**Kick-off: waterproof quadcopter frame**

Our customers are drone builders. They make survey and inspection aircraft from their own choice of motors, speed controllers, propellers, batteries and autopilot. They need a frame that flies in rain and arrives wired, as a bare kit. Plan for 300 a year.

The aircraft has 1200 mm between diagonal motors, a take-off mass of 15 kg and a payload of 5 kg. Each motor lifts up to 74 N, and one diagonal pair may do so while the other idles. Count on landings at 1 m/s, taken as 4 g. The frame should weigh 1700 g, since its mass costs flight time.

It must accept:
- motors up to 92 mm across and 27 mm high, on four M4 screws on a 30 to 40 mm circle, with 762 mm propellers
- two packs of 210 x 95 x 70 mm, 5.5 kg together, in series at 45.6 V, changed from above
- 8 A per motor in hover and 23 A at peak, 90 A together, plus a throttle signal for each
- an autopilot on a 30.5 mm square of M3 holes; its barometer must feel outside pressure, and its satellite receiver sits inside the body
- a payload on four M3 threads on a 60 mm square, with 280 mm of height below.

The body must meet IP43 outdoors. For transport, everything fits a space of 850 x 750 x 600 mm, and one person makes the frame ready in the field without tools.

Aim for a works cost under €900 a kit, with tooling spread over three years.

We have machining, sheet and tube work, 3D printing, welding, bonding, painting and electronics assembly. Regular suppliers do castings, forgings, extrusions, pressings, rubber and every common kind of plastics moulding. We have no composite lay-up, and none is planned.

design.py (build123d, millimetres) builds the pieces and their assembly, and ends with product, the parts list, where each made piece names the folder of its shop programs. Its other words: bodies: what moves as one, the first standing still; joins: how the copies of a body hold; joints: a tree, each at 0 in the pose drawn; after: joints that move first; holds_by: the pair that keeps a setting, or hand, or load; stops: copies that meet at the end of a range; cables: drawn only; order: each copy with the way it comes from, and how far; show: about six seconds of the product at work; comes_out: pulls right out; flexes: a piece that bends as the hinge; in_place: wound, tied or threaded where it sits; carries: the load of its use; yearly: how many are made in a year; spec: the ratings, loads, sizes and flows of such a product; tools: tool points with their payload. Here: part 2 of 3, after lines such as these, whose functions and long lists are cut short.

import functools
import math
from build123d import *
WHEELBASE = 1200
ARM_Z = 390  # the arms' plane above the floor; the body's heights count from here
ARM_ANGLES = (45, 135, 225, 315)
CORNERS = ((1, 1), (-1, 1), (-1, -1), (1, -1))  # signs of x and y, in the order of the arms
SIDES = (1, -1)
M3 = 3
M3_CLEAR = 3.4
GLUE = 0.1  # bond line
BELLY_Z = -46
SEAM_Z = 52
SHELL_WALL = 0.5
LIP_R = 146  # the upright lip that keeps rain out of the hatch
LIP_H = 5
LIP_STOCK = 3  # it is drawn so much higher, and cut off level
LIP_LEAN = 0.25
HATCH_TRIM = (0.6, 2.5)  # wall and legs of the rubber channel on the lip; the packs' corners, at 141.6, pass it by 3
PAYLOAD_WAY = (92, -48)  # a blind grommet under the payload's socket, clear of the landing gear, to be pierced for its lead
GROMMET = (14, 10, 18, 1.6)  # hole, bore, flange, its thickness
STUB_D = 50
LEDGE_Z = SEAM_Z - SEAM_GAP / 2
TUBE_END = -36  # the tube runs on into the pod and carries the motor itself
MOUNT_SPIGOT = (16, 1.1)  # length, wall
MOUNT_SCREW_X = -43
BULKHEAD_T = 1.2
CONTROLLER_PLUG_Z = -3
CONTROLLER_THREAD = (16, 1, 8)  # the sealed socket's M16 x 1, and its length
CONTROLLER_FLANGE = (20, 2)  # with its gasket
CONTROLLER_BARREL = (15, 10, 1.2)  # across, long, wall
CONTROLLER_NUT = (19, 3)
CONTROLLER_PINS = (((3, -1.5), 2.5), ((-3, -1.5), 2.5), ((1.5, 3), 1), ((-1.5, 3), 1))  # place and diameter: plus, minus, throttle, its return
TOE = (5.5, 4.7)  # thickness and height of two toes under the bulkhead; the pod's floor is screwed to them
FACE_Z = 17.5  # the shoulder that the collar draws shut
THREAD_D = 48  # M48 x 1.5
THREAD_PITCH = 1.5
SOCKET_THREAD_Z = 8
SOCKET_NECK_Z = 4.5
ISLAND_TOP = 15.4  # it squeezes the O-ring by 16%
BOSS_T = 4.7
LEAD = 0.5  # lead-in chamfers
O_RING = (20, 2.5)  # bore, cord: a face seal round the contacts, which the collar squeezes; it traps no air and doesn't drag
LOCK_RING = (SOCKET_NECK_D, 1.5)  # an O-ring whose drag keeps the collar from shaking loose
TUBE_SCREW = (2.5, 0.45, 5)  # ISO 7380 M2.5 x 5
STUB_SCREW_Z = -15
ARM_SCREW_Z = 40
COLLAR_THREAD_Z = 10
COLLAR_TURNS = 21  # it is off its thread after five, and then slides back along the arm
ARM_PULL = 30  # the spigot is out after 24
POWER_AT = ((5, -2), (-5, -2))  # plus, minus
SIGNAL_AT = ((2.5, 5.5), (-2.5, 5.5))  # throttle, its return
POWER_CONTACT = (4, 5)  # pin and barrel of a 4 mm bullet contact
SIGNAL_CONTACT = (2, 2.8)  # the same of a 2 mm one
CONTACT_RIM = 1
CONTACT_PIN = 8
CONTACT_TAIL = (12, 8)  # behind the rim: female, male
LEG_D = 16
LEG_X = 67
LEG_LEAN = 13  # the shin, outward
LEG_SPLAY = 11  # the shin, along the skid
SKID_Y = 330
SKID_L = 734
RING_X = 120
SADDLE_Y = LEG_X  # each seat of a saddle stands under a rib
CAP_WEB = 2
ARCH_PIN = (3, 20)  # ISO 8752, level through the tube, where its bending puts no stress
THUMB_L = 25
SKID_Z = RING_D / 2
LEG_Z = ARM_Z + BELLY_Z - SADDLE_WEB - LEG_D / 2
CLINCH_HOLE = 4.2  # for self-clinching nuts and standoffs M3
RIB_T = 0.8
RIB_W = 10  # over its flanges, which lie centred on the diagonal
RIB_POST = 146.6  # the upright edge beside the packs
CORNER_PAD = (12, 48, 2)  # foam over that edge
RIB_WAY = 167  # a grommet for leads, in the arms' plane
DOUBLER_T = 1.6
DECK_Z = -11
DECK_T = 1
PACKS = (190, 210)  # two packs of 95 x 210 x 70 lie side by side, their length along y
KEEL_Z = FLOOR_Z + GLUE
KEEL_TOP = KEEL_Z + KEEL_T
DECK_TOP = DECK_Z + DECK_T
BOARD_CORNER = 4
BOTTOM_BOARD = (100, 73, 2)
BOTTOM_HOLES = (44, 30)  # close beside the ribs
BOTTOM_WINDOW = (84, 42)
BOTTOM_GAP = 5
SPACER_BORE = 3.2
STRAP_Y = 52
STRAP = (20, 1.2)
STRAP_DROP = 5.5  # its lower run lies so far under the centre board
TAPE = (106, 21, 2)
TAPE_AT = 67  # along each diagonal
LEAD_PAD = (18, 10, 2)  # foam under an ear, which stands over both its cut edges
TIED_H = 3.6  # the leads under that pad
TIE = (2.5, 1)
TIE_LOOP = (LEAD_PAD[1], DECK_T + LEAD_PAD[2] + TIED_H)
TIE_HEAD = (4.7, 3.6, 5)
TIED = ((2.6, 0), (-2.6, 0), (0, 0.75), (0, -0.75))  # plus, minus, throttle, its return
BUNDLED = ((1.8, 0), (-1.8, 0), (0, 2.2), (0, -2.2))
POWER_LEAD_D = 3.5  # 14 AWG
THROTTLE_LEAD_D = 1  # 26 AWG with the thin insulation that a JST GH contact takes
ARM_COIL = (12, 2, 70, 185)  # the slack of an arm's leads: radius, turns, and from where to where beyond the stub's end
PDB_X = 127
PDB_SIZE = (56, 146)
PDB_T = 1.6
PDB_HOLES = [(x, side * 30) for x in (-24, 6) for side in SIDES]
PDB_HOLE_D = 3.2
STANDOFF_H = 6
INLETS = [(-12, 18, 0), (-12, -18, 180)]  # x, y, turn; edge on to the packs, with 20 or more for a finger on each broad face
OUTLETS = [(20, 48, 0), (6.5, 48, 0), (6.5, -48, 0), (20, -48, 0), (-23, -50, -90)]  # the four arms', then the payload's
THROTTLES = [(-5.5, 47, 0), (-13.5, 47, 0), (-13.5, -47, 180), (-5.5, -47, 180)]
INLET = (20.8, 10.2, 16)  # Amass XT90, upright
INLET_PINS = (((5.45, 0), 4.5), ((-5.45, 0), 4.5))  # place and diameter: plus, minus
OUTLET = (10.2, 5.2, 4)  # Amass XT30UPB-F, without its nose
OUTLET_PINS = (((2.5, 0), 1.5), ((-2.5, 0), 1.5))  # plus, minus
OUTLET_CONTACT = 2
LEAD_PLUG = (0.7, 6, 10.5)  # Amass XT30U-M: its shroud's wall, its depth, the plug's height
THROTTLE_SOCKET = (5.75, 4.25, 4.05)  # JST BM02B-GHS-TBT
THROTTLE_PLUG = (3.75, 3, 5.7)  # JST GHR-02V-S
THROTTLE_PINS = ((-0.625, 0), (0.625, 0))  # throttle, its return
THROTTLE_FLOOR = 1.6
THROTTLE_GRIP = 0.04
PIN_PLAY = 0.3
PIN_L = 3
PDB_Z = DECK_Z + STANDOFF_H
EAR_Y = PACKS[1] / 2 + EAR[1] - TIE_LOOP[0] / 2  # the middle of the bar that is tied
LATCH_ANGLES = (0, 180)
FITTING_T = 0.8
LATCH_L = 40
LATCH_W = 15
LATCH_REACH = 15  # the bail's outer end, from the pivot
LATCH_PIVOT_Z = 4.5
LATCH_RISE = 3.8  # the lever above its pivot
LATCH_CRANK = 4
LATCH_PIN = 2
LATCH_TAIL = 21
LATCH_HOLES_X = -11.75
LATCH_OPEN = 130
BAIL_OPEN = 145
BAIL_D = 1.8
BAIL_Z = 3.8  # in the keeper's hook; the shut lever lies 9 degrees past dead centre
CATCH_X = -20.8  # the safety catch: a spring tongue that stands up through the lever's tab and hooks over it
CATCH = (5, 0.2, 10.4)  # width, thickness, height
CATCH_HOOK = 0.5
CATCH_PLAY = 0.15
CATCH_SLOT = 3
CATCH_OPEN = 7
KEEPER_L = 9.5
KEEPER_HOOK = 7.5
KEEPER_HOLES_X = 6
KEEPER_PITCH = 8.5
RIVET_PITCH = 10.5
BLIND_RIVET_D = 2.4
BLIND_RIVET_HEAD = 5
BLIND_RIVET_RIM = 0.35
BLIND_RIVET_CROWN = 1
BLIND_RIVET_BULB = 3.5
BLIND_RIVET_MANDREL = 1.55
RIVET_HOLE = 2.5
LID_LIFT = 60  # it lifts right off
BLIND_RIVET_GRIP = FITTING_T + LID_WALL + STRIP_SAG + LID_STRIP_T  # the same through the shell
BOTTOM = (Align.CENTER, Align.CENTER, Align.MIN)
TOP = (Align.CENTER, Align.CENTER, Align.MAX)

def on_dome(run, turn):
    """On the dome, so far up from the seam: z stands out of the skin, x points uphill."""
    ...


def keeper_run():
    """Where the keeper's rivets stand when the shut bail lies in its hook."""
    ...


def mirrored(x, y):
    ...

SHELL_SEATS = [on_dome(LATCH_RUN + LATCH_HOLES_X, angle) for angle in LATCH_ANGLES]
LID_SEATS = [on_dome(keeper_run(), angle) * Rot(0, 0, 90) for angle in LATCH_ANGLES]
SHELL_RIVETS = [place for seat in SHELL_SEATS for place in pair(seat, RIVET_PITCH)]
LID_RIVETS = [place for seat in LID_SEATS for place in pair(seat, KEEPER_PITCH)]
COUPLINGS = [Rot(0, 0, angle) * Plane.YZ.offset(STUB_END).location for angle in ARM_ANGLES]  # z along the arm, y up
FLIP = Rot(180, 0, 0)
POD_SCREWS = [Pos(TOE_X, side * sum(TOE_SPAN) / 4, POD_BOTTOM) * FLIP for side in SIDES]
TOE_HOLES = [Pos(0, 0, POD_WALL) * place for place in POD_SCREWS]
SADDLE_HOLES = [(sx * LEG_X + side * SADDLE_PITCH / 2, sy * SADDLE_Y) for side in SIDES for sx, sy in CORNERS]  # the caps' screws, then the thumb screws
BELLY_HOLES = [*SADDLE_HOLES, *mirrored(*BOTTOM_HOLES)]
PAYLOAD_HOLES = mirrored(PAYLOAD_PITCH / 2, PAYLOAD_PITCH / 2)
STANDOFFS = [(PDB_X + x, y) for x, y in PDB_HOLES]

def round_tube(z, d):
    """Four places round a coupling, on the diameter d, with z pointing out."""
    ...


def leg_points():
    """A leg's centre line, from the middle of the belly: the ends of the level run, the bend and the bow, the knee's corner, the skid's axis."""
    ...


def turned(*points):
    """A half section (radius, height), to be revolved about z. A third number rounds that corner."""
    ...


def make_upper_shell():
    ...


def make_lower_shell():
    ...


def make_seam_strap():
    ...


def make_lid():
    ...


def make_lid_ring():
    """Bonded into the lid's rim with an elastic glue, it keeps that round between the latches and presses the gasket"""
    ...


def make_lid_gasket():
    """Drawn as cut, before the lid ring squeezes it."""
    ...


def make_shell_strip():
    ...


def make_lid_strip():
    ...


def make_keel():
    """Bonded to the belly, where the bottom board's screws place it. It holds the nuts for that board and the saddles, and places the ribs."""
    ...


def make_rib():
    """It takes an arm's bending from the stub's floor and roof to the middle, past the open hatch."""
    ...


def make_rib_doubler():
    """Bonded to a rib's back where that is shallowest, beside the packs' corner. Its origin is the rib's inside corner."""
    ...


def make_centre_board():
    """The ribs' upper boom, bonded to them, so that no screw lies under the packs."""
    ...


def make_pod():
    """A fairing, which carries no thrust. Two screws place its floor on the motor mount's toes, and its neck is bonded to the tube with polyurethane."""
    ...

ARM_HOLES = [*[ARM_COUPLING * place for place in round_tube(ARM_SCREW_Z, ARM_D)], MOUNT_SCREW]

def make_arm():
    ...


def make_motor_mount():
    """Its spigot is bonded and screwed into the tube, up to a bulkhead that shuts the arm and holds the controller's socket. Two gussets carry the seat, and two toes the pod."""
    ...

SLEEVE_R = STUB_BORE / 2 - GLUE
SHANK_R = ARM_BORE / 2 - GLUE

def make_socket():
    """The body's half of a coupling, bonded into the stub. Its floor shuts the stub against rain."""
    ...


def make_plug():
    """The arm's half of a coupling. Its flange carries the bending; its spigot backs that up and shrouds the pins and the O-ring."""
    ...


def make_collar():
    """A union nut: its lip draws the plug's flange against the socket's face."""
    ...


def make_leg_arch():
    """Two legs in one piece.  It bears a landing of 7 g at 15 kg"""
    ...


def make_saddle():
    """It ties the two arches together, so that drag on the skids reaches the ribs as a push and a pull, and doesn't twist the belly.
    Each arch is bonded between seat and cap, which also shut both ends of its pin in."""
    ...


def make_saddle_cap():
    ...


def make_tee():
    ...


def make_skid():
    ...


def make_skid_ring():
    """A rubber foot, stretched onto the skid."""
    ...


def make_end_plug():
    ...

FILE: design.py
# ======== Boards


def make_bottom_board():
    """The payload's board, with four M3 nuts on a square."""
    with BuildPart() as board:
        with BuildSketch():
            RectangleRounded(*BOTTOM_BOARD[:2], BOARD_CORNER)
            RectangleRounded(*BOTTOM_WINDOW, 2 * BOARD_CORNER, mode=Mode.SUBTRACT)
            for places, d in ((mirrored(*BOTTOM_HOLES), M3_CLEAR), (PAYLOAD_HOLES, CLINCH_HOLE)):
                with Locations(*places):
                    Circle(d / 2, mode=Mode.SUBTRACT)
        extrude(amount=BOTTOM_BOARD[2])
    return board.part


def on_board(x, y, turn):
    return Pos(x, y) * Rot(0, 0, turn)


def make_distribution_board():
    with BuildPart() as board:
        with BuildSketch():
            RectangleRounded(*PDB_SIZE, BOARD_CORNER)
            with Locations(*PDB_HOLES):
                Circle(PDB_HOLE_D / 2, mode=Mode.SUBTRACT)
            for sockets, pins in ((INLETS, INLET_PINS), (OUTLETS, OUTLET_PINS)):
                for place, d in pins:
                    with Locations(*[on_board(*socket) * Pos(*place) for socket in sockets]):
                        Circle((d + PIN_PLAY) / 2, mode=Mode.SUBTRACT)
        extrude(amount=PDB_T)
    return board.part


def foam_strip(length, width, thickness):
    with BuildPart() as strip:
        with BuildSketch():
            RectangleRounded(length, width, 1)
        extrude(amount=thickness)
    return strip.part


def make_battery_tape():
    return foam_strip(*TAPE)


def make_corner_pad():
    """It keeps a pack's corner off the rib's flange."""
    return foam_strip(*CORNER_PAD)


def make_lead_pad():
    """It keeps a rear arm's leads off the edges of the ear that they are tied to."""
    return foam_strip(*LEAD_PAD)


# ======== Bought parts


def make_screw(length, d=M3):
    """ISO 7380."""
    head, high, crown, key = {3: (5.7, 1.65, 2.3, 2), 2.5: (4.7, 1.4, 1.9, 1.5)}[d]
    tip, rim = 0.12 * d, 0.15 * high
    with BuildPart() as screw:
        with BuildSketch(Plane.XZ):
            with BuildLine():
                Polyline((crown / 2, high), (0, high), (0, -length), (d / 2 - tip, -length), (d / 2, tip - length), (d / 2, 0), (head / 2, 0), (head / 2, rim))
                RadiusArc((head / 2, rim), (crown / 2, high), -d)
            make_face()
        revolve(axis=Axis.Z)
        with BuildSketch(Plane.XY.offset(high)):
            RegularPolygon(0.49 * key, 6, major_radius=False)
        extrude(amount=-2 * high / 3, mode=Mode.SUBTRACT)
    return screw.part


def make_standoff():
    with BuildPart() as standoff:
        Cylinder(CLINCH_HOLE / 2, STANDOFF_H, align=BOTTOM)
        Hole(M3 / 2)
    return standoff.part


def make_arch_pin():
    """A slotted spring pin, drawn as it is pressed in."""
    d, length = ARCH_PIN
    with BuildPart() as pin:
        Cylinder(d / 2, length)
        chamfer(pin.edges().filter_by(GeomType.CIRCLE), 0.2 * d, 0.1 * d)
        Hole(0.3 * d)
        with Locations((d / 2, 0, 0)):
            Box(d, 0.12 * d, length, mode=Mode.SUBTRACT)
    return pin.part


def make_grommet(skin=0, t=RIB_T):
    """The sheet lies on z = 0; a skin shuts the blind one's lower face."""
    (hole, bore, outer), lip = (d / 2 for d in GROMMET[:3]), GROMMET[3]
    inside = [(bore, skin - lip), (0, skin - lip), (0, -lip)] if skin else [(bore, -lip, LEAD)]
    with BuildPart() as grommet:
        revolve(turned((outer, -lip, 2 * LEAD), (outer, 0), (hole, 0), (hole, t), (outer, t), (outer, t + lip, 2 * LEAD), (bore, t + lip, LEAD), *inside), Axis.Z)
    return grommet.part


def make_hatch_trim():
    """A rubber channel, cut to length and glued over the lip's edge."""
    (wall, leg), top = HATCH_TRIM, LEDGE_Z + LIP_H
    outside = lambda z: LIP_R - LIP_LEAN * (z - LEDGE_Z) / (LIP_H + LIP_STOCK)
    high, low = outside(top), outside(top - leg)
    with BuildPart() as trim:
        revolve(turned((high, top), (low, top - leg), (low + wall, top - leg), (high + wall, top + wall, wall), (high - SHELL_WALL - wall, top + wall, wall),
                       (low - SHELL_WALL - wall, top - leg), (low - SHELL_WALL, top - leg), (high - SHELL_WALL, top)), Axis.Z)
    return trim.part


def make_clinch_nut():
    with BuildPart() as nut:
        Cylinder(3.15, 1.5, align=BOTTOM)
        Cylinder(CLINCH_HOLE / 2, 0.9, align=TOP)
        Hole(M3 / 2)
    return nut.part


def make_thumb_screw():
    """M3, with the head of DIN 464."""
    with BuildPart() as screw:
        with Locations((0, 0, 5)):
            Cylinder(6, 2.5, align=BOTTOM)
        chamfer(screw.edges().filter_by(GeomType.CIRCLE), 0.3)
        with Locations((0, 0, 6.25)), PolarLocations(6, 34):
            Box(0.6, 0.6, 2.5, rotation=(0, 0, 45), mode=Mode.SUBTRACT)
        Cylinder(3, 5, align=BOTTOM)
        Cylinder(M3 / 2, THUMB_L, align=TOP)
        chamfer(screw.faces().sort_by(Axis.Z)[0].edges(), 0.3)
    return screw.part


def make_spacer():
    with BuildPart() as spacer:
        Cylinder(3, BOTTOM_GAP, align=BOTTOM)
        chamfer(spacer.edges().filter_by(GeomType.CIRCLE), 0.2)
        Hole(SPACER_BORE / 2)
    return spacer.part


def make_blind_rivet_body():
    bore, back = BLIND_RIVET_MANDREL / 2, -BLIND_RIVET_GRIP
    with BuildPart() as body:
        with BuildSketch(Plane.XZ):
            with BuildLine():
                Polyline((BLIND_RIVET_HEAD / 2, BLIND_RIVET_RIM), (BLIND_RIVET_HEAD / 2, 0), (BLIND_RIVET_D / 2, 0), (BLIND_RIVET_D / 2, back))
                Spline((BLIND_RIVET_D / 2, back), (BLIND_RIVET_BULB / 2, back - 0.4 * BLIND_RIVET_D), (0.54 * BLIND_RIVET_D, back - BLIND_RIVET_D), tangents=((1, 0), (-0.2, -1)))  # swollen by the mandrel
                Polyline((0.54 * BLIND_RIVET_D, back - BLIND_RIVET_D), (bore, back - BLIND_RIVET_D), (bore, BLIND_RIVET_CROWN))
                ThreePointArc((bore, BLIND_RIVET_CROWN), (0.32 * BLIND_RIVET_HEAD, BLIND_RIVET_RIM + 0.72 * (BLIND_RIVET_CROWN - BLIND_RIVET_RIM)), (BLIND_RIVET_HEAD / 2, BLIND_RIVET_RIM))
            make_face()
        revolve(axis=Axis.Z)
    return body.part


def make_blind_rivet_mandrel():
    top, tail = 0.3 * BLIND_RIVET_CROWN, -BLIND_RIVET_GRIP - BLIND_RIVET_D
    with BuildPart() as mandrel:
        with Locations((0, 0, (top + tail) / 2)):
            Cylinder(BLIND_RIVET_MANDREL / 2, top - tail)  # broken off inside the head
        with Locations((0, 0, tail - 0.2 * BLIND_RIVET_D)):
            Cylinder(0.46 * BLIND_RIVET_D, 0.4 * BLIND_RIVET_D)
        fillet(mandrel.edges().group_by(Axis.Z)[0], 0.25 * BLIND_RIVET_D)
    return mandrel.part


def make_o_ring(bore, cord):
    with BuildPart() as ring:
        Torus((bore + cord) / 2, cord / 2)
    return ring.part


def make_female_contact(pin, barrel):
    """A bullet socket: the rim lies on z = 0, the solder cup points to -z."""
    r, tail = barrel / 2, -CONTACT_TAIL[0]
    with BuildPart() as contact:
        revolve(turned((0, -CONTACT_PIN), (pin / 2, -CONTACT_PIN), (pin / 2, CONTACT_RIM), (r + 0.5, CONTACT_RIM), (r + 0.5, 0), (r, 0), (r, tail + 0.3), (r - 0.3, tail), (0, tail)), Axis.Z)
    return contact.part


def make_male_contact(pin, barrel):
    """A bullet plug: the rim lies under z = 0, the sprung pin points to -z and is a little fuller than its socket."""
    r, sprung, tip, tail = barrel / 2, pin / 2 + 0.01, -CONTACT_RIM - CONTACT_PIN, CONTACT_TAIL[1]
    with BuildPart() as contact:
        revolve(turned((0, tip), (pin / 4, tip), (sprung, tip + 1), (sprung, -CONTACT_RIM), (r + 0.5, -CONTACT_RIM), (r + 0.5, 0), (r, 0), (r, tail - 0.3), (r - 0.3, tail), (0, tail)), Axis.Z)
    return contact.part


def make_battery_inlet():
    """It stands on z = 0; the shroud is round at its minus end, which keys it."""
    with BuildPart() as inlet:
        Box(*INLET, align=BOTTOM)
        fillet(inlet.edges().filter_by(Axis.Z).group_by(Axis.X)[0], 4)
        offset(amount=-1, openings=inlet.faces().sort_by(Axis.Z)[-1])
        for (x, y), d in INLET_PINS:
            with Locations((x, y, -PIN_L)):
                Cylinder(d / 2, PIN_L + INLET[2] - 2, align=BOTTOM)
    return inlet.part


def keyed(wall=0):
    """An XT30's outline, or one so far inside it; the cut corners at its minus end key it."""
    with BuildSketch() as outline:
        Rectangle(OUTLET[0] - 2 * wall, OUTLET[1] - 2 * wall)
        chamfer(outline.vertices().group_by(Axis.X)[0], 1.5 - wall / 2)
    return outline.sketch


def make_board_socket():
    """It stands on z = 0, with its mouths up."""
    wall, deep, _ = LEAD_PLUG
    with BuildPart() as socket:
        extrude(keyed(), OUTLET[2])
        extrude(keyed(wall), OUTLET[2] + deep)
        for (x, y), d in OUTLET_PINS:
            with Locations((x, y, OUTLET[2] + deep)):
                Hole(OUTLET_CONTACT / 2, deep)
            with Locations((x, y)):
                Cylinder(d / 2, PIN_L, align=TOP)
    return socket.part


def make_lead_plug():
    """Its shroud's mouth lies on z = 0, and its leads leave upward."""
    wall, deep, high = LEAD_PLUG
    with BuildPart() as plug:
        extrude(keyed(), high)
        extrude(keyed(wall), deep, mode=Mode.SUBTRACT)
        with Locations(*[(x, y, deep) for (x, y), _ in OUTLET_PINS]):
            Cylinder(OUTLET_CONTACT / 2, deep - 1, align=TOP)
    return plug.part


def make_throttle_socket():
    with BuildPart() as socket:
        Box(*THROTTLE_SOCKET, align=BOTTOM)
        with Locations((0, 0, THROTTLE_FLOOR)):
            Box(THROTTLE_PLUG[0], THROTTLE_PLUG[1] - THROTTLE_GRIP, THROTTLE_PLUG[2], align=BOTTOM, mode=Mode.SUBTRACT)
    return socket.part


def make_throttle_plug():
    with BuildPart() as plug:
        Box(*THROTTLE_PLUG, align=BOTTOM)
    return plug.part


def make_controller_plug():
    """A sealed panel socket, potted behind its contacts. Its flange lies on z = 0; the mate, sold with it, goes on the controller's leads and seals in the barrel."""
    (d, _, tail), (flange, seat), (barrel, long, wall) = CONTROLLER_THREAD, CONTROLLER_FLANGE, CONTROLLER_BARREL
    with BuildPart() as plug:
        revolve(turned((0, -tail), (d / 2 - LEAD, -tail), (d / 2, LEAD - tail), (d / 2, 0), (flange / 2, 0), (flange / 2, seat, LEAD), (barrel / 2, seat),
                       (barrel / 2, seat + long), (barrel / 2 - wall, seat + long), (barrel / 2 - wall, seat), (0, seat)), Axis.Z)
        with Locations((0, (barrel - wall) / 2 - wall / 2, seat)):  # the key
            Box(wall, wall, long, align=BOTTOM)
        for (x, y), pin in CONTROLLER_PINS:
            with Locations((x, y, seat)):
                Hole(pin / 2, tail - seat)
    return plug.part


def make_controller_nut():
    with BuildPart() as nut:
        with BuildSketch():
            RegularPolygon(CONTROLLER_NUT[0] / 2, 6, major_radius=False)
            Circle(CONTROLLER_THREAD[0] / 2, mode=Mode.SUBTRACT)
        extrude(amount=-CONTROLLER_NUT[1])
    return nut.part


def make_battery_strap():
    """Drawn snug round the empty board and its tapes, and through the ribs."""
    (width, t), low, high = STRAP, -STRAP_DROP + STRAP[1] / 2, DECK_T + TAPE[2]
    with BuildPart() as strap:
        with BuildSketch(Plane.XZ):
            with Locations((0, (low + high) / 2)):
                RectangleRounded(PACKS[0] + 2 * t, high - low + 2 * t, 2 * t)
                RectangleRounded(PACKS[0], high - low, t, mode=Mode.SUBTRACT)
        extrude(amount=width / 2, both=True)
    return strap.part


def make_cable_tie():
    """Drawn tight round an ear and the leads under it, which run along x; its tail is cut off."""
    (width, t), (across, deep) = TIE, TIE_LOOP
    with BuildPart() as tie:
        with BuildSketch(Plane.YZ):
            RectangleRounded(across + 2 * t, deep + 2 * t, t)
            Rectangle(across, deep, mode=Mode.SUBTRACT)
        extrude(amount=width / 2, both=True)
        with Locations((0, -(across + TIE_HEAD[1]) / 2, 0)):
            Box(*TIE_HEAD)
    return tie.part


LEVER_W = LATCH_W - 2 * BAIL_D - 2


def make_latch_base():
    wide, ear = LEVER_W - 2 * FITTING_T - 0.3, LATCH_RISE - FITTING_T - 0.3
    with BuildPart() as base:
        with Locations(((ear - LATCH_TAIL) / 2, 0, 0)):
            Box(LATCH_TAIL + ear, wide, FITTING_T, align=BOTTOM)
        fillet(base.edges().filter_by(Axis.Z).group_by(Axis.X)[0], wide / 3)
        with BuildSketch(Plane.XZ):  # two ears carry the pivot
            with Locations((0, LATCH_PIVOT_Z)):
                Circle(ear)
            Rectangle(2 * ear, LATCH_PIVOT_Z, align=(Align.CENTER, Align.MIN))
        extrude(amount=wide / 2, both=True)
        with Locations((0, 0, FITTING_T)):
            Box(3 * ear, wide - 2 * FITTING_T, 2 * LATCH_PIVOT_Z, align=BOTTOM, mode=Mode.SUBTRACT)
        with Locations((LATCH_HOLES_X, 0, FITTING_T)), GridLocations(RIVET_PITCH, 0, 2, 1):
            Hole(RIVET_HOLE / 2)
        with Locations(Location((0, 0, LATCH_PIVOT_Z), (90, 0, 0))):
            Cylinder(LATCH_PIN / 2, LEVER_W + 1.4)
        with Locations(*[Location((0, side * (LEVER_W / 2 + 0.4), LATCH_PIVOT_Z), (90, 0, 0)) for side in SIDES]):
            Cylinder(0.8 * LATCH_PIN, 0.6)
    return base.part


def make_latch_lever():
    top, tail, t = LATCH_PIVOT_Z + LATCH_RISE, LATCH_REACH - LATCH_L, FITTING_T
    with BuildPart() as lever:
        with BuildSketch(Plane.XZ):  # the flanges, deep at the pivots
            for x, z, r in ((0, LATCH_PIVOT_Z, LATCH_RISE), (-LATCH_CRANK, LATCH_PIVOT_Z, BAIL_D / 2 + t), (0.72 * tail, top - t, t)):
                with Locations((x, z)):
                    Circle(r)
            make_hull()
        extrude(amount=LEVER_W / 2, both=True)
        with Locations((0, 0, top - t)):
            Box(2 * LATCH_L, LEVER_W - 2 * t, top, align=TOP, mode=Mode.SUBTRACT)
        with Locations((LATCH_RISE, 0, top)):
            Box(2 * LATCH_RISE, LEVER_W - 2 * t, 4 * t, mode=Mode.SUBTRACT)
        with BuildSketch(Plane.XZ):  # the finger tab
            Polygon((0.7 * tail, top - t), (0.7 * tail, top), (0.85 * tail, top), (tail, top + 2 * t), (tail, top + t), (0.85 * tail, top - t), align=None)
        extrude(amount=LEVER_W / 2, both=True)
        fillet(lever.edges().filter_by(Axis.Z).group_by(Axis.X)[0], LEVER_W / 7)
        with Locations((CATCH_X + CATCH[1] + CATCH_PLAY - CATCH_SLOT / 2, 0, top)):
            Box(CATCH_SLOT, CATCH[0] + 4 * CATCH_PLAY, top, mode=Mode.SUBTRACT)
        for x, d in ((0, LATCH_PIN), (-LATCH_CRANK, BAIL_D)):
            with Locations(Location((x, 0, LATCH_PIVOT_Z), (90, 0, 0))):
                Cylinder(d / 2 + 0.05, 2 * LEVER_W, mode=Mode.SUBTRACT)
    return lever.part


def make_latch_catch():
    """Its foot is welded to the base's tail."""
    (width, t, high), hook = CATCH, LATCH_PIVOT_Z + LATCH_RISE + CATCH_PLAY
    with BuildPart() as catch:
        with BuildSketch(Plane.XZ):
            with Locations((CATCH_X, 0)):
                Polygon((0, FITTING_T), (1, FITTING_T), (1, FITTING_T + t), (t, FITTING_T + t), (t, hook), (t + CATCH_PLAY + CATCH_HOOK, hook), (t, high), (0, high), align=None)
        extrude(amount=width / 2, both=True)
    return catch.part


def make_latch_bail():
    """Built about its pivot."""
    y, far, inner = (LATCH_W - BAIL_D) / 2, LATCH_CRANK + LATCH_REACH - BAIL_D / 2, LEVER_W / 2 - FITTING_T
    with BuildPart() as bail:
        with BuildLine() as wire:
            FilletPolyline((0, -inner), (0, -y), (far, -y), (far, y), (0, y), (0, inner), radius=0.6 * BAIL_D)
        with BuildSketch(Plane((0, -inner, 0), x_dir=(1, 0, 0), z_dir=(0, -1, 0))):
            Circle(BAIL_D / 2)
        sweep(path=wire.wire())
    return bail.part


def make_keeper():
    """The bail bears on its hook at x = 0."""
    t, curl = FITTING_T, BAIL_Z + 0.75 * BAIL_D
    with BuildPart() as keeper:
        with BuildSketch():
            with Locations((KEEPER_L / 2, 0)):
                RectangleRounded(KEEPER_L, LATCH_W, 1.5 * t)
            with Locations((KEEPER_HOLES_X, 0)), GridLocations(0, KEEPER_PITCH, 1, 2):
                Circle(RIVET_HOLE / 2, mode=Mode.SUBTRACT)
        extrude(amount=t)
        with BuildSketch(Plane.XZ):
            with BuildLine():
                Polyline((BAIL_D, curl + BAIL_D + t), (BAIL_D, curl + BAIL_D))
                RadiusArc((BAIL_D, curl + BAIL_D), (0, curl), -BAIL_D)
                Line((0, curl), (0, 0))
                RadiusArc((0, 0), (-t, t), t)
                Line((-t, t), (-t, curl))
                RadiusArc((-t, curl), (BAIL_D, curl + BAIL_D + t), BAIL_D + t)
            make_face()
        extrude(amount=KEEPER_HOOK / 2, both=True)
    return keeper.part


# ======== Assembly

BODY = Pos(0, 0, ARM_Z)
JOINTS = [BODY * coupling for coupling in COUPLINGS]
PODS = [BODY * Rot(0, 0, angle) * Pos(WHEELBASE / 2, 0, 0) for angle in ARM_ANGLES]
LATCHES = [BODY * seat * Pos(-LATCH_HOLES_X, 0, 0) for seat in SHELL_SEATS]
KEEPERS = [BODY * on_dome(keeper_run(), angle) * Pos(-KEEPER_HOLES_X, 0, 0) for angle in LATCH_ANGLES]
CRANKS = [latch * Pos(-LATCH_CRANK, 0, LATCH_PIVOT_Z) for latch in LATCHES]
HOOK = (CRANKS[0].inverse() * KEEPERS[0] * Pos(BAIL_D / 2, 0, BAIL_Z)).position
BAILS = [crank * Rot(0, -math.degrees(math.atan2(HOOK.Z, HOOK.X)), 0) for crank in CRANKS]
RIBS = [BODY * Rot(0, 0, angle) * Plane.XZ.offset(-RIB_W / 2).location for angle in ARM_ANGLES]
WAYS = [rib * Pos(RIB_WAY, 0, 0) for rib in RIBS]
TIES = [BODY * Rot(0, 0, turn) * Pos(0, -EAR_Y, DECK_TOP - TIE_LOOP[1] / 2) for turn in (180, 0)]
PDB = BODY * Pos(PDB_X, 0, PDB_Z)
PDB_FACE = PDB * Pos(0, 0, PDB_T)
LEAD_PLUGS = [PDB_FACE * on_board(*outlet) * Pos(0, 0, OUTLET[2]) for outlet in OUTLETS[:-1]]
THROTTLE_PLUGS = [PDB_FACE * on_board(*socket) * Pos(0, 0, THROTTLE_FLOOR) for socket in THROTTLES]
PADS = [BODY * Rot(0, 0, angle) * Pos(RIB_POST - 2 * RIB_T - CORNER_PAD[2], 0, CORNER_PAD[1] / 2) * Plane.YZ.location for angle in ARM_ANGLES]
CONTROLLER_PLUGS = [pod * Pos(TUBE_END + BULKHEAD_T, 0, CONTROLLER_PLUG_Z) * Plane.YZ.location for pod in PODS]
CAP_Z = LEG_Z - LEG_D / 2 - CAP_WEB
BOTTOM_Z = BELLY_Z - BOTTOM_GAP - BOTTOM_BOARD[2]
FOOT_X = LEG_X + leg_points()[-1].X
TEES = [Pos(sx * FOOT_X, sy * SKID_Y, SKID_Z) * Rot(sy * LEG_LEAN, 0, 0) * Rot(0, 0, 90 - 90 * sx) for sx, sy in CORNERS]
SKID_ENDS = [Pos(0, sy * SKID_Y, SKID_Z) * Rot(0, 90 * sx, 0) for sx, sy in CORNERS]

if __name__ == "__main__":
    arm, pod, mount, socket, plug, collar = make_arm(), make_pod(), make_motor_mount(), make_socket(), make_plug(), make_collar()
    rib, doubler, arch, arch_pin, saddle, cap = make_rib(), make_rib_doubler(), make_leg_arch(), make_arch_pin(), make_saddle(), make_saddle_cap()
    tee, skid, ring, end_plug, tape, strap = make_tee(), make_skid(), make_skid_ring(), make_end_plug(), make_battery_tape(), make_battery_strap()
    board_screw, bottom_screw, cap_screw, tube_screw = make_screw(6), make_screw(10), make_screw(THUMB_L), make_screw(TUBE_SCREW[2], TUBE_SCREW[0])
    clinch_nut, standoff, thumb_screw, o_ring, lock_ring = make_clinch_nut(), make_standoff(), make_thumb_screw(), make_o_ring(*O_RING), make_o_ring(*LOCK_RING)
    spacer, grommet, tie, lead_pad = make_spacer(), make_grommet(), make_cable_tie(), make_lead_pad()
    base, lever, catch, bail, keeper = make_latch_base(), make_latch_lever(), make_latch_catch(), make_latch_bail(), make_keeper()
    power_socket, signal_socket = make_female_contact(*POWER_CONTACT), make_female_contact(*SIGNAL_CONTACT)
    power_pin, signal_pin = make_male_contact(*POWER_CONTACT), make_male_contact(*SIGNAL_CONTACT)
    shell_strip, lid_strip, rivet, mandrel = make_shell_strip(), make_lid_strip(), make_blind_rivet_body(), make_blind_rivet_mandrel()
    inlet, board_socket, lead_plug, controller_plug = make_battery_inlet(), make_board_socket(), make_lead_plug(), make_controller_plug()
    seam_strap, pad, throttle_socket, throttle_plug, controller_nut = make_seam_strap(), make_corner_pad(), make_throttle_socket(), make_throttle_plug(), make_controller_nut()
    assembly = Compound(children=[
        BODY * make_lower_shell(),  # Lower shell-1
        BODY * make_upper_shell(),  # Upper shell-1
        *[BODY * Rot(0, 0, angle - ARM_ANGLES[0]) * seam_strap for angle in ARM_ANGLES],  # Seam strap
        BODY * make_hatch_trim(),  # Hatch trim-1
        BODY * Pos(0, 0, KEEL_Z) * make_keel(),  # Keel-1
        *[BODY * Pos(x, y, KEEL_TOP) * clinch_nut for x, y in BELLY_HOLES],  # Clinch nut
        *[place * rib for place in RIBS],  # Rib
        *[place * Pos(RIB_POST, DECK_Z - GLUE - 2 * RIB_T, -DOUBLER_T) * doubler for place in RIBS],  # Rib doubler
        *[place * pad for place in PADS],  # Corner pad
        *[place * grommet for place in WAYS],  # Grommet
        BODY * Pos(*PAYLOAD_WAY, BELLY_Z) * make_grommet(0.8, SHELL_WALL),  # Blind grommet-1
        BODY * Pos(0, 0, DECK_Z) * make_centre_board(),  # Centre board-1
        BODY * make_lid(),  # Lid-1
        BODY * make_lid_ring(),  # Lid ring-1
        BODY * Pos(0, 0, LEDGE_Z) * make_lid_gasket(),  # Lid gasket-1
        *[place * base for place in LATCHES],  # Latch base
        *[place * lever for place in LATCHES],  # Latch lever
        *[place * catch for place in LATCHES],  # Latch catch
        *[place * bail for place in BAILS],  # Latch bail
        *[place * keeper for place in KEEPERS],  # Keeper
        *[BODY * seat * Pos(0, 0, FITTING_T - BLIND_RIVET_GRIP) * shell_strip for seat in SHELL_SEATS],  # Shell strip

        *[BODY * seat * Pos(0, 0, FITTING_T - BLIND_RIVET_GRIP) * lid_strip for seat in LID_SEATS],  # Lid strip
        *[BODY * place * Pos(0, 0, FITTING_T) * rivet for place in SHELL_RIVETS + LID_RIVETS],  # Blind rivet
        *[BODY * place * Pos(0, 0, FITTING_T) * mandrel for place in SHELL_RIVETS + LID_RIVETS],  # Rivet mandrel
        *[joint * socket for joint in JOINTS],  # Socket
        *[joint * place * tube_screw for joint in JOINTS for place in round_tube(STUB_SCREW_Z, STUB_D)],  # Stub screw
        *[joint * Pos(x, y, ISLAND_TOP) * power_socket for joint in JOINTS for x, y in POWER_AT],  # Power socket
        *[joint * Pos(x, y, ISLAND_TOP) * signal_socket for joint in JOINTS for x, y in SIGNAL_AT],  # Signal socket
        *[joint * Pos(0, 0, (SOCKET_NECK_Z + SOCKET_THREAD_Z) / 2) * lock_ring for joint in JOINTS],  # Lock ring
        *[joint * plug for joint in JOINTS],  # Plug
        *[joint * Pos(x, y, FACE_Z) * power_pin for joint in JOINTS for x, y in POWER_AT],  # Power pin
        *[joint * Pos(x, y, FACE_Z) * signal_pin for joint in JOINTS for x, y in SIGNAL_AT],  # Signal pin
        *[joint * Pos(0, 0, (ISLAND_TOP + FACE_Z) / 2) * o_ring for joint in JOINTS],  # O-ring
        *[joint * collar for joint in JOINTS],  # Collar
        *[place * arm for place in PODS],  # Arm
        *[place * hole * tube_screw for place in PODS for hole in ARM_HOLES],  # Arm screw
        *[place * pod for place in PODS],  # Pod
        *[place * hole * tube_screw for place in PODS for hole in POD_SCREWS],  # Pod screw
        *[place * mount for place in PODS],  # Motor mount
        *[place * controller_plug for place in CONTROLLER_PLUGS],  # Controller plug
        *[place * Pos(0, 0, -BULKHEAD_T) * controller_nut for place in CONTROLLER_PLUGS],  # Controller nut
        *[BODY * Pos(x, y, DECK_Z) * standoff for x, y in STANDOFFS],  # Standoff
        PDB * make_distribution_board(),  # Distribution board-1
        *[PDB_FACE * Pos(x, y) * board_screw for x, y in PDB_HOLES],  # Distribution screw
        *[PDB_FACE * on_board(*place) * inlet for place in INLETS],  # Battery inlet
        *[PDB_FACE * on_board(*place) * board_socket for place in OUTLETS],  # Board socket
        *[place * lead_plug for place in LEAD_PLUGS],  # Lead plug
        *[PDB_FACE * on_board(*place) * throttle_socket for place in THROTTLES],  # Throttle socket
        *[place * throttle_plug for place in THROTTLE_PLUGS],  # Throttle plug
        *[BODY * Rot(0, 0, angle) * Pos(TAPE_AT, 0, DECK_TOP) * tape for angle in ARM_ANGLES],  # Battery tape
        *[BODY * Pos(0, side * STRAP_Y, DECK_Z) * strap for side in SIDES],  # Battery strap
        *[BODY * Pos(0, side * EAR_Y, DECK_Z - LEAD_PAD[2]) * lead_pad for side in SIDES],  # Lead pad
        *[place * tie for place in TIES],  # Cable tie
        BODY * Pos(0, 0, BOTTOM_Z) * make_bottom_board(),  # Bottom board-1
        *[BODY * Pos(x, y, BELLY_Z - BOTTOM_GAP) * clinch_nut for x, y in PAYLOAD_HOLES],  # Payload nut
        *[BODY * Pos(x, y, BELLY_Z - BOTTOM_GAP) * spacer for x, y in mirrored(*BOTTOM_HOLES)],  # Spacer
        *[BODY * Pos(x, y, BOTTOM_Z) * FLIP * bottom_screw for x, y in mirrored(*BOTTOM_HOLES)],  # Bottom board screw
        *[BODY * Pos(0, side * SADDLE_Y, BELLY_Z) * saddle for side in SIDES],  # Saddle
        *[Rot(0, 0, turn) * Pos(LEG_X, 0, LEG_Z) * arch for turn in (0, 180)],  # Leg arch
        *[Pos(sx * LEG_X, sy * SADDLE_Y, LEG_Z) * Rot(0, 90, 0) * arch_pin for sx, sy in CORNERS],  # Arch pin
        *[Pos(sx * LEG_X, sy * SADDLE_Y, CAP_Z) * FLIP * cap for sx, sy in CORNERS],  # Saddle cap
        *[Pos(x, y, CAP_Z) * FLIP * cap_screw for x, y in SADDLE_HOLES[:4]],  # Saddle screw
        *[Pos(x, y, CAP_Z) * FLIP * thumb_screw for x, y in SADDLE_HOLES[4:]],  # Thumb screw
        *[place * tee for place in TEES],  # T-joint
        *[Pos(0, side * SKID_Y, SKID_Z) * skid for side in SIDES],  # Skid
        *[place * Pos(0, 0, RING_X) * ring for place in SKID_ENDS],  # Skid ring
        *[place * Pos(0, 0, SKID_L / 2) * end_plug for place in SKID_ENDS],  # End plug
    ])


# ======== Product


def at(place, x=0, y=0, z=0):
    return [round(v, 3) for v in (place * Pos(x, y, z)).position]


def way(place, x=0, y=0, z=1):
    return [round(v, 6) for v in ((place * Pos(x, y, z)).position - place.position).normalized()]


def copies(name, count, k=0):
    """The k-th set of so many copies of a piece."""
    return [f"{name}-{k * count + n + 1}" for n in range(count)]


def thread(male, d, pitch, start, end):
    return {"male": male, "d": d, "pitch": pitch, "from": list(start), "to": list(end)}


def tapped(z, radius):
    return [thread(False, *TUBE_SCREW[:2], at(place), at(place, z=-BOSS_T)) for place in round_tube(z, 2 * radius)]


def made(folder, material, finish, **more):
    return {"folder": folder, "material": material, "finish": finish, **more}


def bought(name, material, finish, grams, **more):
    return {"bought": name, "material": material, "finish": finish, "grams": grams, **more}


def black_screw(length, d=M3):
    return {"bought": f"ISO7380 M{d}x{length}", "material": "stainless steel 304", "finish": "blackened steel"}


def lead(d, colour, body, *points):
    """A wire through places whose z points along it, so far off their middles."""
    return {"d": d, "finish": f"{colour} rubber", "through": [[body, at(place, *off), way(place)] for place, off in points]}


def coiled(joint, contact):
    """A lead's loose coil in the arm, by quarter turns. It pays out to the motor mount while that is held above the pod to be soldered."""
    (radius, turns, start, end), first = ARM_COIL, math.degrees(math.atan2(contact[1], contact[0]))
    rise = (end - start) / (4 * turns)
    slope = math.degrees(math.atan2(math.pi * radius / 2, rise))
    return [(joint * Rot(0, 0, first + 90 * n) * Pos(radius, 0, start + n * rise) * Rot(-slope, 0, 0), ()) for n in range(4 * turns + 1)]


def arm_leads(k):
    """Plus, minus, throttle and its return: from the plugs on the distribution board to the socket, and from the arm's plug to the pod."""
    (sx, sy), joint = CORNERS[k], JOINTS[k]
    starts = [*[(LEAD_PLUGS[k], (*pin, LEAD_PLUG[2])) for pin, _ in OUTLET_PINS], *[(THROTTLE_PLUGS[k], (*pin, THROTTLE_PLUG[2])) for pin in THROTTLE_PINS]]
    station = lambda x, y, z, heading, fall=0: BODY * Pos(x, sy * y, z) * Rot(0, 0, sy * heading) * Rot(0, fall, 0) * Plane.YZ.location
    if sx > 0:
        route = [(station(143, 71, 32, 92), BUNDLED), (station(143, 103, 12, 80, 25), BUNDLED)]
    else:  # through the front rib, and along the packs' ends
        grommet = WAYS[0] * Rot(0, 180, 0) if sy > 0 else WAYS[3]
        route = [(station(132, 70, 31, 90), BUNDLED), (station(132, 96, 13, 92, 40), BUNDLED), (grommet, BUNDLED), (station(60, 127, -9, 190, 8), BUNDLED),
                 (station(0, EAR_Y, DECK_Z - LEAD_PAD[2] - TIED_H / 2, 180), TIED), (station(-85, 128, -8, 160, -8), BUNDLED)]
    route.append((joint * Pos(-14 * sy, 0, -120) * Rot(0, 15 * sy, 0), BUNDLED))
    out = []
    for n, (d, colour) in enumerate(((POWER_LEAD_D, "red"), (POWER_LEAD_D, "black"), (THROTTLE_LEAD_D, "white"), (THROTTLE_LEAD_D, "brown"))):
        contact = (*POWER_AT, *SIGNAL_AT)[n]
        out.append(lead(d, colour, "frame", starts[n], *[(place, spread[n]) for place, spread in route],
                        (joint, (*contact, -50)), (joint, (*contact, ISLAND_TOP - CONTACT_TAIL[0]))))
        out.append(lead(d, colour, f"arm {k + 1}", (joint, (*contact, FACE_Z + CONTACT_TAIL[1])), *coiled(joint, contact),
                        (CONTROLLER_PLUGS[k], (*CONTROLLER_PINS[n][0], -CONTROLLER_THREAD[2]))))
    return out


def arm_copies(k):
    n = k + 1
    return [*[f"{name}-{n}" for name in ("Arm", "Plug", "O-ring", "Pod", "Motor mount", "Controller plug", "Controller nut")],
            *[copy for name, count in (("Power pin", 2), ("Signal pin", 2), ("Arm screw", 5), ("Pod screw", 2)) for copy in copies(name, count, k)]]


def put(names, direction, travel):
    return {"put": [names] if isinstance(names, str) else names, "from": list(direction), "travel": travel}


def group(name, first, *steps):
    return {"group": name, "steps": [{"put": [first]}, *steps]}


def through_hatch(names, *moves):
    """Down through the hatch, and then to its place by these moves, which are given from there outward."""
    return {"put": [names] if isinstance(names, str) else names, "path": [*map(list, moves), [0, 0, 80]]}


UP, DOWN = (0, 0, 1), (0, 0, -1)


def socket_steps(k):
    n, joint = k + 1, JOINTS[k]
    return [group(f"socket {n}", f"Socket-{n}", put([*copies("Power socket", 2, k), *copies("Signal socket", 2, k)], way(joint), 25)),
            put(f"@socket {n}", way(joint), 30),
            *[put(screw, way(joint * place), 12) for screw, place in zip(copies("Stub screw", 4, k), round_tube(STUB_SCREW_Z, STUB_D))],
            put(f"Lock ring-{n}", way(joint), 20)]


def arm_steps(k):
    n, joint, inward = k + 1, JOINTS[k], way(JOINTS[k], z=-1)
    return [group(f"mount {n}", f"Motor mount-{n}", put(f"Controller plug-{n}", way(joint), 15), put(f"Controller nut-{n}", inward, 25)),
            group(f"arm {n}", f"Plug-{n}",
                  put([*copies("Power pin", 2, k), *copies("Signal pin", 2, k)], inward, 40),
                  put(f"O-ring-{n}", inward, 30),
                  put(f"Collar-{n}", way(joint), 50),
                  put(f"Arm-{n}", way(joint), 35),
                  put(f"Pod-{n}", way(joint), 60),
                  {"put": [f"@mount {n}"], "path": [[(MOUNT_SPIGOT[0] + 1) * v for v in way(joint)], [0, 0, 70]]},
                  *[put(screw, way(PODS[k] * place), 20) for screw, place in zip(copies("Arm screw", 5, k), ARM_HOLES)],
                  put(copies("Pod screw", 2, k), DOWN, 12)),
            put(f"@arm {n}", way(joint), ARM_PULL + 10)]


def rivet_step(k):
    return put([*copies("Blind rivet", 2, k), *copies("Rivet mandrel", 2, k)], way((SHELL_SEATS + LID_SEATS)[k]), 15)


def shin(k):
    return way(TEES[k] * Rot(0, -LEG_SPLAY, 0), z=-1)


def latches_to(lever, bail, catch):
    return {"move": {f"{name} {n}": angle for n in BOTH for name, angle in (("latch", lever), ("bail", bail), ("catch", catch))}, "seconds": 0.2}


GREY = "#b1b4ba paint"
BLACK = "black anodised aluminium"
SHEET = "aluminium 5052-H32"
LATCH_NAME = "toggle latch 40 x 15, wire bail, safety catch, stainless steel, 200 N"
RIVET_NAME = "blind rivet 2.4 x 6, dome, aluminium, grip 2 to 4"
GROMMET_NAME = f"rubber grommet for a {GROMMET[0]} mm hole, {GROMMET[0]} x {GROMMET[1]}, 0.5 to 0.8 mm panel"
CONTROLLER_NAME = "sealed panel socket M16 x 1 with gasket and nut, 2 power and 2 signal contacts, keyed, push-pull, 60 V, 25 A, IP67"
HALVES = ("Lower shell-1", "Upper shell-1")
ARCHES = ("Leg arch-1", "Leg arch-2", "Leg arch-2", "Leg arch-1")  # in the order of the corners
BOARD_SOCKETS = [*copies("Battery inlet", len(INLETS)), *copies("Board socket", len(OUTLETS)), *copies("Throttle socket", len(THROTTLES))]
ARMS = range(len(ARM_ANGLES))
BOTH = (1, 2)  # the latches
UNSCREWED = 360 * COLLAR_TURNS
# Lever, bail and catch: the catch is pressed back, and the bail slides out of the hook and swings clear
UNLATCH = ((0, 0, CATCH_OPEN), (60, 49, CATCH_OPEN), (LATCH_OPEN, 119, 0), (LATCH_OPEN, BAIL_OPEN, 0), (40, BAIL_OPEN, 0))

product = {
    "name": "Waterproof quadcopter frame, 1200 mm, bare kit",
    "yearly": 300,
    "pieces": {
        "Lower shell": made("lower_shell", SHEET, GREY),
        "Upper shell": made("upper_shell", SHEET, GREY),
        "Seam strap": made("seam_strap", SHEET, "aluminium"),
        "Keel": made("keel", SHEET, "aluminium"),
        "Rib": made("rib", SHEET, "aluminium"),
        "Rib doubler": made("rib_doubler", SHEET, "aluminium"),
        "Centre board": made("centre_board", SHEET, "aluminium"),
        "Lid": made("lid", "PC", GREY),
        "Lid ring": made("lid_ring", SHEET, "aluminium"),
        "Lid gasket": made("lid_gasket", "foam", "dark grey foam"),
        "Shell strip": made("shell_strip", SHEET, "aluminium"),
        "Lid strip": made("lid_strip", SHEET, "aluminium"),
        "Socket": made("socket", "PA6-GF30", "#303030 plastic", threads=[thread(True, THREAD_D, THREAD_PITCH, (0, 0, FACE_Z), (0, 0, SOCKET_THREAD_Z)), *tapped(STUB_SCREW_Z, SLEEVE_R)]),
        "Plug": made("plug", "PA6-GF30", "#303030 plastic", threads=tapped(ARM_SCREW_Z, SHANK_R)),
        "Collar": made("collar", "PA6-GF30", "#383838 plastic", threads=[thread(False, THREAD_D, THREAD_PITCH, (0, 0, COLLAR_THREAD_Z), (0, 0, FACE_Z))]),
        "Arm": made("arm", "aluminium 6061-T6", GREY),
        "Pod": made("pod", "PC", GREY, inside="#2a2a2a plastic"),
        "Motor mount": made("motor_mount", "aluminium 6061-T6", BLACK, threads=[thread(False, *TUBE_SCREW[:2], (MOUNT_SCREW_X, 0, SHANK_R), (MOUNT_SCREW_X, 0, SHANK_R - BOSS_T)),
                                                                                 *[thread(False, *TUBE_SCREW[:2], at(place), at(place, z=-TOE[1])) for place in TOE_HOLES]]),
        "Bottom board": made("bottom_board", SHEET, BLACK),
        "Distribution board": made("distribution_board", "FR4", "green plastic"),
        "Battery tape": made("battery_tape", "foam", "red foam"),
        "Corner pad": made("corner_pad", "foam", "red foam"),
        "Lead pad": made("lead_pad", "foam", "red foam"),
        "Saddle": made("saddle", "aluminium 6061-T6", BLACK),
        "Saddle cap": made("saddle_cap", "aluminium 6061-T6", BLACK),
        "Leg arch": made("leg_arch", "aluminium 7075-T6", "#333333 paint"),
        "T-joint": made("t_joint", "aluminium A356", "polished aluminium"),
        "Skid": made("skid", "aluminium 7075-T6", "#333333 paint"),
        "Skid ring": made("skid_ring", "rubber EPDM", "black rubber"),
        "End plug": made("end_plug", "rubber EPDM", "black rubber"),
        "Latch base": bought(LATCH_NAME, "stainless steel 304", "stainless steel", 1.8),
        "Latch lever": bought(LATCH_NAME, "stainless steel 304", "stainless steel", 2.5),
        "Latch catch": bought(LATCH_NAME, "stainless spring steel 301", "stainless steel", 0.1, flexible=True),
        "Latch bail": bought(LATCH_NAME, "stainless steel 304", "stainless steel", 1.1),
        "Keeper": bought("catch plate for toggle latch 40, 15 wide, stainless steel, 250 N", "stainless steel 304", "stainless steel", 1.1),
        "Blind rivet": bought(RIVET_NAME, "aluminium AlMg3.5", "aluminium", 0.08, set=True),
        "Rivet mandrel": bought(RIVET_NAME, "mild steel", "zinc steel", 0.1, set=True),
        "O-ring": {"bought": f"ORING {O_RING[0]}x{O_RING[1]}", "material": "rubber NBR"},
        "Lock ring": {"bought": f"ORING {LOCK_RING[0]}x{LOCK_RING[1]}", "material": "rubber EPDM"},
        "Grommet": bought(GROMMET_NAME, "rubber EPDM", "black rubber", 0.7, flexible=True),
        "Blind grommet": bought(f"blind {GROMMET_NAME}", "rubber EPDM", "black rubber", 0.8, flexible=True),
        "Hatch trim": bought("edge trim, U-channel 1.7 x 3.1 for 0.5 mm sheet, EPDM, 915 long", "rubber EPDM", "black rubber", 4.3, flexible=True),
        "Power socket": bought("bullet contact 4 mm, female, gold-plated, 60 A", "brass", "gold", 1.2),
        "Power pin": bought("bullet contact 4 mm, male, gold-plated, 60 A", "brass", "gold", 1.6),
        "Signal socket": bought("bullet contact 2 mm, female, gold-plated, 20 A", "brass", "gold", 0.4),
        "Signal pin": bought("bullet contact 2 mm, male, gold-plated, 20 A", "brass", "gold", 0.5),
        "Controller plug": bought(CONTROLLER_NAME, "PA66", "black plastic", 5.5, threads=[thread(True, *CONTROLLER_THREAD[:2], (0, 0, 0), (0, 0, -CONTROLLER_THREAD[2]))]),
        "Controller nut": bought("panel nut M16 x 1, nylon, 19 across flats", "PA66", "black plastic", 0.4, threads=[thread(False, *CONTROLLER_THREAD[:2], (0, 0, 0), (0, 0, -CONTROLLER_NUT[1]))]),
        "Board socket": bought("XT30UPB-F socket for boards, upright, keyed, 15 A, 30 A peak", "PA6", "yellow plastic", 1),
        "Lead plug": bought("XT30U-M plug, keyed, 15 A, 30 A peak", "PA6", "yellow plastic", 0.9),
        "Throttle socket": bought("JST GH socket for boards BM02B-GHS-TBT, 2 pins, upright", "PA6", "white plastic", 0.1),
        "Throttle plug": bought("JST GH plug GHR-02V-S, 2 pins, keyed, latching", "PA6", "white plastic", 0.1),
        "Battery inlet": bought("XT90 plug for boards, male, upright, keyed, for XT90-S anti-spark sockets, 45 A, 90 A peak", "PA6", "yellow plastic", 7),
        "Battery strap": bought("hook-and-loop battery strap, 20 wide", "fabric", "black fabric", 6),
        "Cable tie": bought("cable tie 2.5 x 100, nylon, 80 N", "PA66", "black plastic", 0.3, flexible=True),
        "Spacer": bought(f"aluminium round spacer M3 x {BOTTOM_GAP}, plain, outside 6", "aluminium", "plain aluminium", 0.27),
        "Arch pin": bought("slotted spring pin ISO 8752 {} x {}, heavy duty, stainless".format(*ARCH_PIN), "stainless spring steel 301", "stainless steel", 0.66, flexible=True),
        "Thumb screw": bought(f"knurled thumb screw M3 x {THUMB_L}, with collar, head 12 x 7.5, locking patch", "stainless steel 303", "stainless steel", 4.5, threads=[thread(True, M3, 0.5, (0, 0, 0), (0, 0, -THUMB_L))]),
        "Clinch nut": {"bought": "CLINCH M3"},
        "Payload nut": {"bought": "CLINCH M3"},
        "Standoff": {"bought": f"STANDOFF M3x{STANDOFF_H}"},
        "Stub screw": black_screw(TUBE_SCREW[2], TUBE_SCREW[0]),
        "Arm screw": black_screw(TUBE_SCREW[2], TUBE_SCREW[0]),
        "Pod screw": black_screw(TUBE_SCREW[2], TUBE_SCREW[0]),  # with a nylon patch, as thread lock would craze the pod
        "Distribution screw": black_screw(6),  # these three go in with thread lock
        "Bottom board screw": black_screw(10),
        "Saddle screw": black_screw(THUMB_L),
    },
    "bodies": {
        "frame": ["Lower shell-1"],
        "lid": ["Lid-1", "Lid ring-1", *copies("Keeper", 2), *copies("Lid strip", 2), *copies("Blind rivet", 4, 1), *copies("Rivet mandrel", 4, 1)],
        **{f"latch {part} {n}": [f"Latch {part}-{n}"] for n in BOTH for part in ("lever", "catch", "bail")},
        **{f"arm {k + 1}": arm_copies(k) for k in ARMS},
        **{f"collar {k + 1}": [f"Collar-{k + 1}"] for k in ARMS},
    },
    "joins": [
        # Hull and frame are bonded with a gap-filling epoxy, on etched and primed faces
        [*HALVES, "glue"],
        *[[strap, half, "glue"] for strap in copies("Seam strap", 4) for half in HALVES],
        *[[copy, "Lower shell-1", "glue"] for copy in ("Keel-1", "Centre board-1")],
        *[[f"Rib-{k + 1}", other, "glue"] for k in ARMS for other in (*HALVES, "Keel-1", "Centre board-1", f"Rib doubler-{k + 1}", f"Corner pad-{k + 1}", f"Rib-{(k + 1) % 4 + 1}")],
        *[[copy, "Upper shell-1", "glue"] for copy in ("Lid gasket-1", "Hatch trim-1", *copies("Shell strip", 2))],
        *[[copy, "Lid-1", "glue"] for copy in ("Lid ring-1", *copies("Lid strip", 2))],
        # Each blind rivet is set wet through latch or keeper, wall and strip; its mandrel swells it, stays locked in it, and is capped with sealant
        *[[rivet, strip, "stake"] for k, strip in enumerate(copies("Shell strip", 2) + copies("Lid strip", 2)) for rivet in copies("Blind rivet", 2, k)],
        *[[mandrel, rivet, "crimp"] for mandrel, rivet in zip(copies("Rivet mandrel", 8), copies("Blind rivet", 8))],
        *[[f"Socket-{k + 1}", half, "glue"] for k in ARMS for half in HALVES],  # epoxy on primed faces, which also beds the radial screws
        *[[f"{name}-{k + 1}", f"Arm-{k + 1}", "glue"] for k in ARMS for name in ("Plug", "Motor mount", "Pod")],
        *[[f"Controller plug-{k + 1}", f"Motor mount-{k + 1}", "glue"] for k in ARMS],  # bedded in sealant, which also locks its nut
        *[[contact, f"Socket-{k + 1}", "glue"] for k in ARMS for name in ("Power socket", "Signal socket") for contact in copies(name, 2, k)],
        *[[contact, f"Plug-{k + 1}", "glue"] for k in ARMS for name in ("Power pin", "Signal pin") for contact in copies(name, 2, k)],
        *[[f"{inner}-{k + 1}", f"{outer}-{k + 1}", "press"] for k in ARMS for inner, outer in (("Plug", "O-ring"), ("Board socket", "Lead plug"), ("Throttle plug", "Throttle socket"))],
        *[[copy, sheet, "press"] for name, count, sheet in (("Clinch nut", len(BELLY_HOLES), "Keel-1"), ("Payload nut", 4, "Bottom board-1"), ("Standoff", 4, "Centre board-1")) for copy in copies(name, count)],
        *[[copy, "Distribution board-1", "solder"] for copy in BOARD_SOCKETS],
        *[[f"{name}-{k + 1}", ARCHES[k], how] for k in ARMS for name, how in (("T-joint", "glue"), ("Saddle cap", "glue"), ("Arch pin", "press"))],
        *[[saddle, arch, "glue"] for saddle in copies("Saddle", 2) for arch in ARCHES[:2]],  # the gear comes off the belly in one piece
        *[[f"{name}-{k + 1}", f"Skid-{k // 2 + 1}", how] for k in ARMS for name, how in (("T-joint", "glue"), ("Skid ring", "press"), ("End plug", "press"))],
        *[[tape, "Centre board-1", "glue"] for tape in (*copies("Battery tape", 4), *copies("Lead pad", 2))],
        *[[loop, "Centre board-1", "tie"] for loop in (*copies("Cable tie", 2), *copies("Battery strap", 2))],
    ],
    "joints": [
        # Shut, each lever lies past dead centre under the gasket's push and is locked by its catch, and the two bails hold the lid down.
        # In use the lever rises first, and lets the bail out of its hook with the lid still on. The lip's trim guides the lid for 2.5 mm; then it is free
        *[{"name": f"latch {n}", "type": "hinge", "on": "frame", "moves": f"latch lever {n}", "at": at(latch, z=LATCH_PIVOT_Z), "axis": way(latch, 0, 1, 0),
           "range": [0, LATCH_OPEN], "after": {f"bail {n}": BAIL_OPEN, f"catch {n}": CATCH_OPEN}, "holds_by": [f"Latch catch-{n}", f"Latch lever-{n}"]} for n, latch in zip(BOTH, LATCHES)],
        *[{"name": f"catch {n}", "type": "hinge", "on": "frame", "moves": f"latch catch {n}", "at": at(latch, CATCH_X, 0, FITTING_T), "axis": way(latch, 0, -1, 0),
           "range": [0, CATCH_OPEN], "flexes": f"Latch catch-{n}"} for n, latch in zip(BOTH, LATCHES)],
        *[{"name": f"bail {n}", "type": "hinge", "on": f"latch lever {n}", "moves": f"latch bail {n}", "at": at(crank), "axis": way(crank, 0, -1, 0),
           "range": [0, BAIL_OPEN], "after": {"lid": LID_LIFT}, "holds_by": "hand"} for n, crank in zip(BOTH, CRANKS)],
        {"name": "lid", "type": "slide", "on": "frame", "moves": "lid", "at": at(BODY, z=SEAM_Z), "axis": list(UP), "range": [0, LID_LIFT],
         "comes_out": True, "after": {f"bail {n}": 90 for n in BOTH}, "holds_by": "hand"},
        *[{"name": f"arm {k + 1}", "type": "slide", "on": "frame", "moves": f"arm {k + 1}", "at": at(JOINTS[k]), "axis": way(JOINTS[k]), "range": [0, ARM_PULL],
           "comes_out": True, "after": {f"collar {k + 1}": UNSCREWED}, "holds_by": [f"Collar-{k + 1}", f"Plug-{k + 1}"]} for k in ARMS],
        *[{"name": f"collar {k + 1}", "type": "screw", "on": "frame", "moves": f"collar {k + 1}", "at": at(JOINTS[k], z=FACE_Z), "axis": way(JOINTS[k]), "pitch": THREAD_PITCH,
           "range": [0, UNSCREWED], "comes_out": True, "holds_by": [f"Lock ring-{k + 1}", f"Collar-{k + 1}"]} for k in ARMS],
    ],
    "stops": [
        {"joint": "lid", "at": 0, "between": ["Lid ring-1", "Lid gasket-1"]},
        *[{"joint": f"arm {k + 1}", "at": 0, "between": [f"Plug-{k + 1}", f"Socket-{k + 1}"]} for k in ARMS],
        *[{"joint": f"collar {k + 1}", "at": 0, "between": [f"Collar-{k + 1}", f"Plug-{k + 1}"]} for k in ARMS],
    ],
    "tools": [{"on": "Bottom board-1", "at": at(BODY, z=BOTTOM_Z), "payload_kg": 5}],
